**Product:** a clip-top glass jar for dry food and home preserving

**Who and why**
- For households that store pasta and bottle their own fruit and vegetables.
- They want one tall jar that does both jobs and has no loose lid to lose.

**Goals**
- Holds at least 2 litres.
- Takes 260 mm spaghetti upright with the lid shut.
- Mouth at least 85 mm clear, for a hand and a brush.
- Lid stays attached and swings clear of the mouth.
- Stands safely when empty, lid open, on a 5° slope.

**Limits**
- Shelf space: 360 mm high, 165 mm front to back, 130 mm wide, closure included.
- Empty mass at most 1.75 kg.
- An adult shuts it with at most 60 N.

**Use and environment**
- Airtight with dry food.
- In a boiling water bath it lets air out before the inside reaches 0.5 bar, then reseals and holds its vacuum.
- Survives a sudden cooling of 35 °C.
- Washed often, and in contact with acid food.
- Opened about once a day for 15 years: 5,000 openings.

**Must fit**
- The flat spare sealing rings that our shops stock: 83 mm bore, 114 mm outside, 2.5 mm thick.

**Standards**
- Food-contact law for every material that touches the contents.

**Volume and cost**
- 200,000 a year.
- Factory cost at most €3.20, for a shop price near €12.

**Who makes it**
- We are a housewares maker with sheet-metal presses, welding, plating, wire and tube bending, plastics and rubber moulding, and hand assembly. Glassworks, die casters, turners and printers supply us.

The designer's answer:

**A tall jar that must hold a vacuum**

The spaghetti sets the height and the mass limit sets the girth. If I use the full 130 mm of width with a 4.4 mm wall, the glass cylinder alone weighs about 1.3 kg (π × 125.6 × 4.4 × 300 mm³ at 2.5 g/cm³). A base and lid take that past 1.75 kg. A square body packs better on a shelf, but after a hot bath it carries about 0.8 bar of vacuum. On a flat panel 92 mm wide and 4 mm thick that is 0.08 × 92² / (2 × 4²) = 21 MPa, and I allow worn glass about 7 MPa over the years. A 7 mm wall would cure the stress and break the mass limit.

So the inside is round, 99.6 mm across, and the body is 110 mm outside. The outside carries twelve shallow facets, which leave 3.7 mm of wall at their middles and 5.2 mm between them. Hoop stress under vacuum is then about 1 MPa, in compression. The neck narrows only to a 95 mm bore.

Jar and lid are soda-lime glass, bought from a glassworks. The jar is press-and-blow, which wants rounded corners and facets shallow enough to leave a split mould. The lid is pressed, with a split ring to release its groove. Glass suits acid food and needs no lining.

**Holding down a lid 110 mm wide**

I need roughly 260 N on the lid. The simplest clip is one bail across the top. With that force at mid-span over 110 mm the moment is 260 × 110 / 4 = 7,150 N·mm, which asks for a rod of about 4.3 mm at 900 MPa. It also needs a separate hinge. I pull at the lid's edge instead, with a hinge behind and an over-centre lever in front.

The glass needs something to hold these. Sheet-metal straps round neck and lid would mean 400,000 bands a year, each with a weld or rivet and a crevice that stays wet. Bent wires sprung into grooves in the glass need no weld or rivet, and the cost aim settles it. All five wires are stainless spring steel 301, bright and uncoated. They come off a CNC wire former from coil, with no screw, weld or plating.

**Half a millimetre of squeeze, half a millimetre of scatter**

The jar's lip should sink 0.45 mm into a 2.5 mm ring, 18%. Glass height scatters by about 0.5 mm, so a rigid closure could lose the whole squeeze. The wires therefore have to be the springs.

With the lever shut, the loop's crossbar sits 18.9 mm from the lever's pivot, the loop's lower pin 18.7 mm from it, and the loop is 35.6 mm long. In line, they need 18.9 + 18.7 − 35.6 = 2.0 mm of give, shared by the wires and the rubber. Past that point the lever's eyes come to rest on the glass. The line of pull then lies 6 mm inboard of the pivot, so the pull itself keeps the lever shut. At 135 N that is 810 N·mm, or 18 N at the tip before friction.

Neck wire, lid wire and lever are 2.5 mm wire and the loop is 2.2 mm. I estimate the peak pull at 250 to 290 N, and 350 N on the worst glass. The neck wire suffers most: 175 N on each leg, 11.6 mm from the edge of the glass, gives about 1,320 MPa. The wire springs back from about 1,350. That leaves 2% on an estimated pull, so it isn't shown to hold: the pull has to be measured on the worst glass before release. At 2.2 mm the same load gives over 1,900. A 3 mm wire would be twice as stiff, which raises the pull and the closing force.

**A lid that finds its own centre**

The glass varies by up to 1.8 mm on the neck's diameter, so nothing may fit it closely. The lid has a 30° conical seat that centres it, through the ring, on the jar's rounded lip. A spigot in the bore could centre it instead. However, with only 1 mm of room its corner would swing at 19.7 mm from the hinge axis, and the lip reaches out to 20.1 mm: glass strikes glass. I leave 3.8 mm of room, and the spigot only carries the ring. It is 84 mm across, so the stocked 83 mm rings stretch onto it, and it flares to 87.4 mm to keep them.

The ring is natural rubber, 40 Shore A; silicone would serve but costs more. Cutting it flat is the cheap process, but a flat ring has to shrink by about 3% round its edge to lie on the cone. I mould ours to the dish so that it lies there without that strain. At 16 a cure and 4.9 minutes a cure that costs about 1,000 press hours a year. A pull tab stands beside the clamp, to break the vacuum.

At the back, two tall hooks on the lid wire hang under two pins on the neck wire. They let the lid float by 5 mm while it settles, then narrow onto the pins. The neck wire is open there, so a small 1.6 mm link ties its legs together. Twisting the ends shut would mean bending hard wire beside glass.

**Putting it together**

The neck wire is spread and sprung into the jar's groove, and the lid wire into the lid's. The ring goes over the spigot. The lid is set on the jar, and the neck wire's pins are sprung into the hooks from both sides. The legs are pinched together and the tie link is hooked over them. The catch loop's ends are closed into the lever's eyes at the bench, away from the glass. Last, the lever's tips spring into the neck wire's eyes, one after the other.

**Check against the brief**

- Capacity: met, 2.3 litres to the rim.
- Spaghetti: met, 292 mm under the spigot, the lowest part of the lid.
- Mouth: met, 95 mm.
- Shelf space: met, 326 mm high, 150 mm from hinge to lever tip and 114 mm wide.
- Mass: met, 1.56 kg.
- Lid: met. It stays attached and swings back to about 216°.
- Standing on a slope: about 0.24 kg of lid, 131 mm behind the axis as it swings past level, shifts the centre of mass 20 mm, and the foot reaches 49 mm. I estimate that it tips near 10°; to be tested.
- Closing force: estimated at 29 to 40 N, 49 N on the worst glass; to be tested.
- Venting: the lip seals on a 96.5 mm circle, 7,310 mm². A wet ring leaves about 220 N, so it vents near 0.3 bar, and near 0.42 bar on the tightest glass. Venting, resealing and holding the vacuum are all to be tested.
- Airtight when dry: missed at the extremes. On true glass a dry ring is squeezed 10 to 16%. If the errors of lip and seat all reach their limits in step, they use that up at the lightest place. I order the lip true within 0.2 mm and the seat within 0.15 mm. Before release both limits must come down until some squeeze is left at the lightest place, with the glassworks gauging and sorting if need be. How far has to be worked out, and rejects will raise the price of the glass. The model doesn't have these tighter limits yet.
- Sudden cooling: estimated at 42 °C; to be tested.
- 5,000 openings: estimated at roughly 7,000, to be tested first. The skin of the neck wire's tight bend beside the eyes passes the spring-back stress near dead centre and takes a slight set. This is the thinnest margin in the design. If the wire fails before 5,000, that bend must be widened or the 2.0 mm of over-travel cut.
- Spare rings: met by size; how well a flat ring seals on the cone is to be tested.
- Food contact: glass, stainless steel and a food-grade rubber are chosen for it; the compound is to be tested.
- Washing and acid food: glass suits both. How long the ring and the stressed wires stand them isn't shown, and needs a soaking and washing test.
- Cost: not costed, so the €3.20 stays open. The glassworks' prices and our own wire, rubber and assembly costs have to be added up before release. Uncoated wire, joints without welds and natural rubber serve it.

One more trade-off: with so much room round the spigot, the lid lands 1 to 1.7 mm toward the clamp. The lip bears about 5 mm from the ring's bore, so it stays on rubber.

design.py (build123d, millimetres) builds the pieces and their assembly, and ends with product, the parts list, where each made piece names the folder of its shop programs. Its other words: bodies: what moves as one, the first standing still; joins: how the copies of a body hold; joints: a tree, each at 0 in the pose drawn; after: joints that move first; holds_by: the pair that keeps a setting, or hand, or load; flexible: thin and springy; stops: copies that meet at the end of a range; order: each copy with the way it comes from, and how far; show: about six seconds of the product at work; set: formed after fitting; slack: loose by nature, but captive; bends: pressed aside as the other moves; in_place: wound, tied or threaded where it sits; carries: the load of its use; yearly: how many are made in a year; spec: the ratings, loads, sizes and flows of such a product.

FILE: design.py
"""Clip-top preserving jar, 2.2 litres: glass jar and lid, rubber gasket, stainless wire closure."""
from math import asin, cos, degrees, radians, sin, tan

from build123d import *


# Jar
BODY_R, RIM_Z, HEEL_R = 55, 307.5, 6
NECK_Z, BEAD_R, BEAD_Z, WAIST_R, SHOULDER_Z = 297.5, 56.5, 290, 54, 284
FACETS, FACET_R, FACET_FROM, FACET_TO, ARCH = 12, 53.5, 7, 283, 5
INSIDE_R, BASE, PUSH_UP, FOOT_R = 49.8, 10, 3.5, 45  # wall and hollow base
BORE_R, LIP_R = 47.5, 1.5  # mouth and its rounded sealing lip
NECK_GROOVE_R, GROOVE = 51, 3  # floor of the wire groove, and its width here and in the lid

# Lid
TOP_Z, TOP_R, TOP_RIM, STEP_R, FLANGE_R, LID_WIRE_Z = 326, 52, 5.5, 50, 55, 318
LID_GROOVE_R = 47
SPIGOT_R, SPIGOT_LENGTH, SPIGOT_BORE_R = 42, 4, 38  # short and well inside the lip, which it passes as the lid swings
RECESS_R, RECESS, PANEL = 43, 8, 4
KNURLS, KNURL_R, KNURL_LENGTH, KNURL_WIDTH, KNURL_DEPTH = 90, 47, 3.5, 1.4, 0.3

# Gasket: a plain ring of food-grade natural rubber, 40 Shore A; a flat spare of the same thickness dishes onto the same seat
GASKET_R, GASKET_T, DISH, TAB_RISE = 57, 2.5, 30, 10
TAB_R, TAB_ROOT, TAB_TIP, TAB_CORNER, TAB_TURN = 69, 22, 12, 4, 26  # the pull tab's reach from the axis, its widths and corners, and its turn behind the clamp
SQUEEZE, STRETCH = 0.45, 0.5  # by the lip under the closure's 260 N, and on the spigot

# Wires, all spring hard, and measured on their centre lines
WIRE, CATCH_WIRE, LINK_WIRE = 2.5, 2.2, 1.6
BEND_R, SWEEP_R, BOW_R, EYE_R = 3, 7, 25, 2.7
PLAY, PASS, DEBURR = 0.05, 0.2, 0.3  # at loaded faces, between turns of an eye, at cut ends
BAND_SLACK = 0.4  # over the neck groove's floor: takes up the glass's scatter, and lets the legs be pinched
SAG_FROM_X, SAG = 55.5, 2  # what the clamp's pull leaves of the downward set of the neck wire's eyes
EYE_LEG, NECK_EYE_TURN = 9.5, 215
HINGE_X, HOOK_R, HOOK_TIP, HOOK_LEAN, HOOK_BOW = -65.5, 2.9, 11, 10, 10
DROOP_FROM_X, HOOK_TOP_X, DROOP = -53.5, -65.5, 1.8
DIP_FROM_X, DIP_X, DIP, NOSE_X, NOSE_RISE = 53.5, 60.5, 2.5, 67, 1.5
CRANK, CRANK_ANGLE = 19, 248
TAIL, TAIL_ANGLE, GRIP, GRIP_ANGLE = 23.5, -51, 9.5, -66
CATCH_LENGTH, CATCH_LEAN = 35.6, 3.5
CATCH_HOOK = 8  # the loop's tips are bent so far past square, and the pull keeps them in the lever's eyes
LINK_X, LINK_CROWN = -56.2, 20
LINK_WRAP, LINK_TAIL = 100, 3.2

# Half widths across the closure
NECK_EYE_Y, LEVER_Y, LEVER_TIP_Y = 8.5, 12, 2
CATCH_Y, CATCH_TIP_Y, WAIST_Y, HEAD_Y = 15.5, 7, 10.5, 18.5
WAIST_DROP, HIP_DROP = 8.5, 15  # below the crossbar
HINGE_LEG_Y, PIN_TIP_Y, HOOK_Y, NOSE_Y = 13, 3, 9.5, 8.5


def polar(length, angle):
    """A step in the upright plane through hinge and clamp."""
    return Vector(cos(radians(angle)), 0, sin(radians(angle))) * length


def seat(r):
    """Height of the lid's conical seat above its inner edge."""
    return (r - SPIGOT_R) * tan(radians(DISH))


# The lip presses into the gasket where its round has the slope of the seat
SEAL = Vector(BORE_R + LIP_R, 0, RIM_Z - LIP_R) + polar(LIP_R + GASKET_T - SQUEEZE, 90 + DISH)
SEAT_Z = SEAL.Z - seat(SEAL.X)
HINGE = Vector(HINGE_X, 0, NECK_Z)
# Shut, the tips of lever and catch loop are drawn up against the tops of their eyes
PIVOT = Vector(SAG_FROM_X, 0, NECK_Z) + polar(EYE_LEG, -SAG) + polar(2 * EYE_R - WIRE - PLAY, 90 - SAG)
KNEE = PIVOT + polar(CRANK, CRANK_ANGLE)
CATCH_PIN = KNEE + polar(EYE_R - (WIRE + CATCH_WIRE) / 2 - PLAY, 90)


def rounded_outline(*corners):
    """A face through corners given as (across, up, fillet radius)."""
    with BuildSketch() as outline:
        Polygon(*[(u, v) for u, v, _ in corners], align=None)
        for u, v, radius in corners:
            if radius:
                fillet(outline.vertices().sort_by_distance((u, v))[0], radius)
    return outline.sketch


def make_jar():
    groove_top = NECK_Z + WIRE / 2 + PLAY
    groove_bottom = groove_top - GROOVE
    with BuildPart() as facet:
        with BuildSketch(Plane.XZ):
            add(rounded_outline((BODY_R + PLAY, FACET_FROM, 0), (BODY_R + PLAY, FACET_TO, 0),
                                (FACET_R, FACET_TO - ARCH, 8), (FACET_R, FACET_FROM + ARCH, 8)))
        extrude(amount=BODY_R / 2, both=True)
    with BuildPart() as jar:
        with BuildSketch(Plane.XZ):
            add(rounded_outline(
                # Base, body and shoulder
                (0, PUSH_UP, 0), (FOOT_R - 3 * PUSH_UP, PUSH_UP, 10), (FOOT_R, 0, 10), (BODY_R, 0, HEEL_R),
                (BODY_R, SHOULDER_Z, 5), (WAIST_R, BEAD_Z - 2, 3), (WAIST_R, BEAD_Z, 0.5),
                # Lower bead, wire groove and upper bead
                (BEAD_R, BEAD_Z, 1.8), (BEAD_R, groove_bottom, 2.5),
                (NECK_GROOVE_R, groove_bottom, 1), (NECK_GROOVE_R, groove_top, 1),
                (BODY_R, groove_top, 0.8), (BODY_R, RIM_Z, 0.8),
                # Sealing lip and inside
                (BORE_R, RIM_Z, LIP_R), (BORE_R, BEAD_Z, 15),
                (INSIDE_R, FACET_TO - ARCH, 15), (INSIDE_R, BASE, HEEL_R), (0, BASE, 0)))
        revolve(axis=Axis.Z)
        # Facets that run out in arches
        with PolarLocations(0, FACETS, start_angle=180 / FACETS):
            add(facet.part, mode=Mode.SUBTRACT)
    return jar.part


def make_lid():
    """The origin is on the axis, level with the seat's inner edge."""
    top, shelf = TOP_Z - SEAT_Z, LID_WIRE_Z - SEAT_Z - WIRE / 2 - PLAY
    flare_r = SPIGOT_R + SPIGOT_LENGTH * tan(radians(DISH))
    with BuildPart() as lid:
        with BuildSketch(Plane.XZ):
            add(rounded_outline(
                # Recess and top rim
                (0, top - RECESS, 0), (RECESS_R - 2, top - RECESS, 3), (RECESS_R, top, 2),
                (TOP_R, top, 2.8), (TOP_R, top - TOP_RIM, 1.5),
                # Wire groove and flange
                (STEP_R, top - TOP_RIM, 0.3), (STEP_R, shelf + GROOVE, 0.4), (LID_GROOVE_R, shelf + GROOVE, 1),
                (LID_GROOVE_R, shelf, 1), (FLANGE_R, shelf, 1.5), (FLANGE_R, seat(FLANGE_R), 0.5),
                # Spigot, which flares square to the seat and so keeps the gasket on
                (SPIGOT_R, 0, 0), (flare_r, -SPIGOT_LENGTH, 0.8), (SPIGOT_BORE_R + 1, -SPIGOT_LENGTH, 1.5),
                (SPIGOT_BORE_R - 1, top - RECESS - PANEL, 4), (0, top - RECESS - PANEL, 0)))
        revolve(axis=Axis.Z)
        # Knurl on the top rim
        with BuildSketch(Plane.XY.offset(top)):
            with PolarLocations(KNURL_R, KNURLS):
                SlotOverall(KNURL_LENGTH, KNURL_WIDTH)
        extrude(amount=-KNURL_DEPTH, mode=Mode.SUBTRACT)
    return lid.part


def gasket_section():
    """(radius, height) of the underside at the bore, at the ring's edge and past the tab's end, and the step across the ring."""
    across = Vector(0, GASKET_T).rotate(Axis.Z, DISH)
    bore = Vector(SPIGOT_R - STRETCH, seat(SPIGOT_R - STRETCH)) - across
    edge = bore + Vector(GASKET_R - bore.X, seat(GASKET_R) - seat(bore.X))
    return bore, edge, edge + Vector(TAB_R - GASKET_R + GASKET_T, 0).rotate(Axis.Z, TAB_RISE), across


def make_gasket():
    """The origin is the lid's."""
    bore, edge, end, across = gasket_section()
    with BuildPart() as gasket:
        # Pull tab
        with BuildSketch(Plane.XZ):
            Polygon(edge, end, end + across, edge + across, align=None)
        revolve(axis=Axis.Z)
        with BuildSketch():
            root = GASKET_R - GASKET_T
            add(rounded_outline((root, -TAB_ROOT / 2, 0), (TAB_R, -TAB_TIP / 2, TAB_CORNER),
                                (TAB_R, TAB_TIP / 2, TAB_CORNER), (root, TAB_ROOT / 2, 0)))
        extrude(amount=(end + across).Y, mode=Mode.INTERSECT)
        # Dished ring
        with BuildSketch(Plane.XZ):
            Polygon(bore, edge, edge + across, bore + across, align=None)
        revolve(axis=Axis.Z)
    return gasket.part


def band(inside_r, hinge_y, clamp_y):
    """Draws the near half of a band in its groove, turned outward at hinge and clamp, and gives these two ends."""
    radius = inside_r + WIRE / 2
    hinge, clamp = (degrees(asin((y + BEND_R) / (radius + BEND_R))) for y in (hinge_y, clamp_y))
    hoop = CenterArc((0, 0), radius, 180 + hinge, 180 - hinge - clamp)
    return (JernArc(hoop @ 0, -(hoop % 0), BEND_R, 90 - hinge) @ 1,
            JernArc(hoop @ 1, hoop % 1, BEND_R, clamp - 90) @ 1)


def eye(leg, axis, radius, turn, rise):
    """Draws an eye from the end of leg, wound about axis and rising along it to pass its own start."""
    about, spoke, steps = Axis((0, 0, 0), axis), (leg % 1).cross(axis) * radius, 12
    points = [leg @ 1 - spoke + spoke.rotate(about, turn * k / steps) + axis * rise * k / steps for k in range(steps + 1)]
    return Spline(points, tangents=[leg % 1, (leg % 1).rotate(about, turn)], tangent_scalars=[1, 1])


def neck_wire_path():
    """The origin is the middle of the band."""
    with BuildLine() as path:
        hinge_end, clamp_end = band(NECK_GROOVE_R + BAND_SLACK, HINGE_LEG_Y, NECK_EYE_Y)
        # Hinge pin
        FilletPolyline(hinge_end, (HINGE_X, -HINGE_LEG_Y), (HINGE_X, -PIN_TIP_Y), radius=BEND_R)
        # The lever's bearing
        sag = Vector(SAG_FROM_X, -NECK_EYE_Y)
        leg = FilletPolyline(clamp_end, sag, sag + polar(EYE_LEG, -SAG), radius=BOW_R)
        bearing = eye(leg, Vector(0, -1, 0), EYE_R, NECK_EYE_TURN, -WIRE - PASS)
        # Bridge to the other bearing
        corner = bearing @ 1 - (bearing % 1) * (bearing @ 1).Z / (bearing % 1).Z
        FilletPolyline(bearing @ 1, corner, (corner.X, 0), radius=BEND_R)
        mirror(about=Plane.XZ)
    return path.wire()


def lid_wire_path():
    """The origin is the middle of the band."""
    hook_centre = Vector(HINGE_X, -HOOK_Y, NECK_Z - LID_WIRE_Z + HOOK_R - WIRE - PLAY)
    with BuildLine() as path:
        hinge_end, clamp_end = band(LID_GROOVE_R, HOOK_Y, NOSE_Y)
        # Nose, with the dip for the catch loop
        FilletPolyline(clamp_end, (DIP_FROM_X, -NOSE_Y), (DIP_X, -NOSE_Y, -DIP), (NOSE_X, -NOSE_Y, NOSE_RISE),
                       (NOSE_X, 0, NOSE_RISE), radius=[SWEEP_R, BEND_R, BEND_R])
        # Hinge hook. It narrows onto the pin before the lid slides far enough for its heel to reach the tie link
        hook = ThreePointArc(*(hook_centre + polar(HOOK_R, angle) for angle in (180, 270, HOOK_LEAN)))
        Line(hook @ 1, hook @ 1 + polar(HOOK_TIP, 90 + HOOK_LEAN))
        FilletPolyline(hinge_end, (DROOP_FROM_X, -HOOK_Y), (HOOK_TOP_X, -HOOK_Y, -DROOP), hook @ 0 + polar(HOOK_BOW, 90),
                       hook @ 0, radius=[SWEEP_R, SWEEP_R, BOW_R])
        mirror(about=Plane.XZ)
    return path.wire()


def lever_path():
    """The origin is on the pivot."""
    leg_angle = CRANK_ANGLE + degrees(asin(EYE_R / CRANK))
    leg_end = KNEE - PIVOT + polar(EYE_R, leg_angle + 90) + Vector(0, -LEVER_Y, 0)
    with BuildLine() as path:
        # Pivot tip and crank
        crank = FilletPolyline((0, -LEVER_TIP_Y), (0, -LEVER_Y), leg_end, radius=BEND_R)
        # The eye that carries the catch loop and stops on the glass
        knee = eye(crank, Vector(0, 1, 0), EYE_R, leg_angle - TAIL_ANGLE, WIRE + PASS)
        # Tail
        kink = knee @ 1 + polar(TAIL, TAIL_ANGLE)
        tip = kink + polar(GRIP, GRIP_ANGLE)
        FilletPolyline(knee @ 1, kink, tip, (tip.X, 0, tip.Z), radius=[BOW_R, BEND_R])
        mirror(about=Plane.XZ)
    return path.wire()


def catch_loop_path(spread=0):
    """The origin is between its tips. Until they are closed into the lever's eyes, its ends stand open by spread degrees."""
    hip = Vector(0, CATCH_Y, CATCH_LENGTH - HIP_DROP)
    # Each tip rises inward through the top of its eye
    eye_y, slope = LEVER_Y - WIRE, tan(radians(CATCH_HOOK))
    end = [hip + Vector(0, y - CATCH_Y, (eye_y - y) * slope - hip.Z).rotate(Axis.X, spread) for y in (CATCH_Y, CATCH_TIP_Y)]
    with BuildLine() as path:
        FilletPolyline((0, 0, CATCH_LENGTH), (0, HEAD_Y, CATCH_LENGTH), (0, WAIST_Y, CATCH_LENGTH - WAIST_DROP), hip, *end,
                       radius=[BEND_R, BEND_R, SWEEP_R, BEND_R])
        mirror(about=Plane.XZ)
    return path.wire()


def tie_link_path():
    """A crowned bar with an open hook for each leg of the neck wire. The origin is midway between the legs."""
    radius = (WIRE + LINK_WIRE) / 2 + PLAY
    with BuildLine(Plane.YZ) as path:
        CenterArc((0, -HINGE_LEG_Y / tan(radians(LINK_CROWN))), HINGE_LEG_Y / sin(radians(LINK_CROWN)) + radius,
                  90 - LINK_CROWN, 2 * LINK_CROWN)
        for side in (1, -1):
            hook = CenterArc((side * HINGE_LEG_Y, 0), radius, 90 - side * LINK_CROWN, -side * LINK_WRAP)
            Line(hook @ 1, hook @ 1 + (hook % 1) * LINK_TAIL)
    return path.wire()


def bent_wire(path, diameter):
    with BuildPart() as wire:
        with BuildSketch(Plane(path @ 0, z_dir=path % 0)):
            Circle(diameter / 2)
        sweep(path=path)
        chamfer(wire.faces().filter_by(GeomType.PLANE).edges(), DEBURR)
    return wire.part


def make_neck_wire():
    return bent_wire(neck_wire_path(), WIRE)


def make_lid_wire():
    return bent_wire(lid_wire_path(), WIRE)


def make_lever():
    return bent_wire(lever_path(), WIRE)


def make_catch_loop(spread=0):
    return bent_wire(catch_loop_path(spread), CATCH_WIRE)


def make_tie_link():
    return bent_wire(tie_link_path(), LINK_WIRE)


if __name__ == "__main__":
    assembly = Compound(children=[
        Location() * make_jar(),  # Jar-1
        Location((0, 0, NECK_Z)) * make_neck_wire(),  # Neck wire-1
        Location((LINK_X, 0, NECK_Z)) * make_tie_link(),  # Tie link-1
        Location((0, 0, SEAT_Z)) * make_lid(),  # Lid-1
        Location((0, 0, SEAT_Z), (0, 0, TAB_TURN)) * make_gasket(),  # Gasket-1
        Location((0, 0, LID_WIRE_Z)) * make_lid_wire(),  # Lid wire-1
        Location(PIVOT) * make_lever(),  # Lever-1
        Location(CATCH_PIN, (0, CATCH_LEAN, 0)) * make_catch_loop(),  # Catch loop-1
    ])

STAINLESS = {"material": "stainless spring steel 301", "finish": "stainless steel"}
GLASS = {"material": "glass", "finish": "clear"}
LEVER_UP, LEVER_END, CATCH_OFF, LID_END = 110, 177, 125, 216
# While it is hooked on, the loop turns in the lever by half of the lever's angle
DEAD_CENTRE = {"lever": 38, "catch": 19}
SLACKENED = {"lever": 80, "catch": 40}
OVER_NOSE = {"lever": LEVER_UP, "catch": 85}

product = {
    "name": "Clip-top preserving jar, 2.2 l",
    "yearly": 200000,
    "pieces": {
        "Jar": {"bought": "faceted soda-lime glass jar 2.2 l, clip-top neck, lip round and flat within 0.2", "grams": 1290, **GLASS},
        "Lid": {"bought": "pressed soda-lime glass lid for a clip-top neck, seat round and flat within 0.15", "grams": 210, **GLASS},
        "Gasket": {"folder": "gasket", "material": "rubber NR", "finish": "#e8731f rubber"},
        "Neck wire": {"folder": "neck_wire", "flexible": True, **STAINLESS},
        "Tie link": {"folder": "tie_link", **STAINLESS},
        "Lid wire": {"folder": "lid_wire", "flexible": True, **STAINLESS},
        "Lever": {"folder": "lever", **STAINLESS},
        "Catch loop": {"folder": "catch_loop", "set": True, **STAINLESS},
    },
    "bodies": {"jar": ["Jar-1", "Neck wire-1", "Tie link-1"], "lid": ["Lid-1", "Lid wire-1", "Gasket-1"],
               "lever": ["Lever-1"], "catch": ["Catch loop-1"]},
    "joins": [["Neck wire-1", "Jar-1", "tie"], ["Tie link-1", "Neck wire-1", "snap"],
              ["Lid wire-1", "Lid-1", "clamp"], ["Gasket-1", "Lid-1", "snap"]],
    "joints": [
        # Shut, the loop's pull of 135 N holds the lever past centre, against the glass; unhooked, it falls back
        {"name": "lever", "type": "hinge", "on": "jar", "moves": "lever", "at": PIVOT, "axis": [0, -1, 0],
         "range": [0, LEVER_END], "holds_by": "hand"},
        # The loop is loose only once the lever is up; it then swings between the lid and the lever's tail
        {"name": "catch", "type": "hinge", "on": "lever", "moves": "catch", "at": CATCH_PIN, "axis": [0, 1, 0], "slack": True},
        # The lid floats in its tall hooks. They tip it about 13 degrees ajar, so a thumb holds it down to hook or unhook the loop
        {"name": "lid", "type": "hinge", "on": "jar", "moves": "lid", "at": HINGE, "axis": [0, -1, 0],
         "range": [0, LID_END], "after": {"lever": LEVER_UP, "catch": CATCH_OFF}, "slack": True, "holds_by": "hand"},
    ],
    "stops": [{"joint": "lever", "at": 0, "between": ["Lever-1", "Jar-1"]},
              {"joint": "lever", "at": LEVER_END, "between": ["Lever-1", "Lid wire-1"]},
              {"joint": "lid", "at": LID_END, "between": ["Lid wire-1", "Jar-1"]}],
    # The 2 of over-travel at dead centre is shared by neck wire, lid wire, lever, loop and gasket
    "bends": [["Lid wire-1", "Catch loop-1"]],
    "order": [
        {"put": ["Jar-1"]},
        # Each band is formed whole, spread over its bead from above and let spring into its groove
        {"put": ["Neck wire-1"], "in_place": "opened"},
        {"group": "lid", "steps": [
            {"put": ["Lid-1"]},
            {"put": ["Lid wire-1"], "in_place": "opened"},
            {"put": ["Gasket-1"], "from": [0, 0, -1], "travel": 40}]},
        # The neck wire is still open: its pins are spread, and go into the hooks from both sides
        {"put": ["@lid"], "from": [0, 0, 1], "travel": 40},
        # The neck wire's legs are pinched together, and spring out into the link's hooks
        {"put": ["Tie link-1"], "path": [[0, 0, 6], [0, -60, 0]]},
        # The loop is closed on the lever at the bench, away from the glass
        {"group": "clamp", "steps": [
            {"put": ["Lever-1"]},
            {"put": ["Catch loop-1"], "from": [-1, 0, 0], "travel": 30}]},
        # It is the lever's legs that spread, 4 a side, as its tips go into the neck wire's eyes one after the other
        {"put": ["@clamp"], "from": [1, 0, 0], "travel": 30},
    ],
    "show": [
        {"move": DEAD_CENTRE, "seconds": 0.5},
        {"move": SLACKENED, "seconds": 0.3},
        {"move": OVER_NOSE, "seconds": 0.4},
        {"move": {"catch": CATCH_OFF}, "seconds": 0.3},
        {"move": {"lever": 0, "lid": 140}, "seconds": 1.6},
        {"move": {"lever": LEVER_UP, "lid": 0}, "seconds": 1.5},
        {"move": OVER_NOSE, "seconds": 0.3},
        {"move": SLACKENED, "seconds": 0.4},
        {"move": DEAD_CENTRE, "seconds": 0.5},
        {"move": {"lever": 0, "catch": 0}, "seconds": 0.3},
    ],
    "carries": [{"on": ["Jar-1"], "newtons": 22}],
    "spec": {"size": [150, None, 326], "grams": 1560,
             "loads": [{"joint": "lever", "newtons": 40}],
             # The contents pour from the floor out through the mouth; shut, the lid lifts and vents above about 0.3 bar
             "flows": [{"of": "water", "bar": 0.3, "in": [0, 0, BASE + HEEL_R], "out": [0, 0, RIM_Z - LIP_R], "bore": 88}]},
}
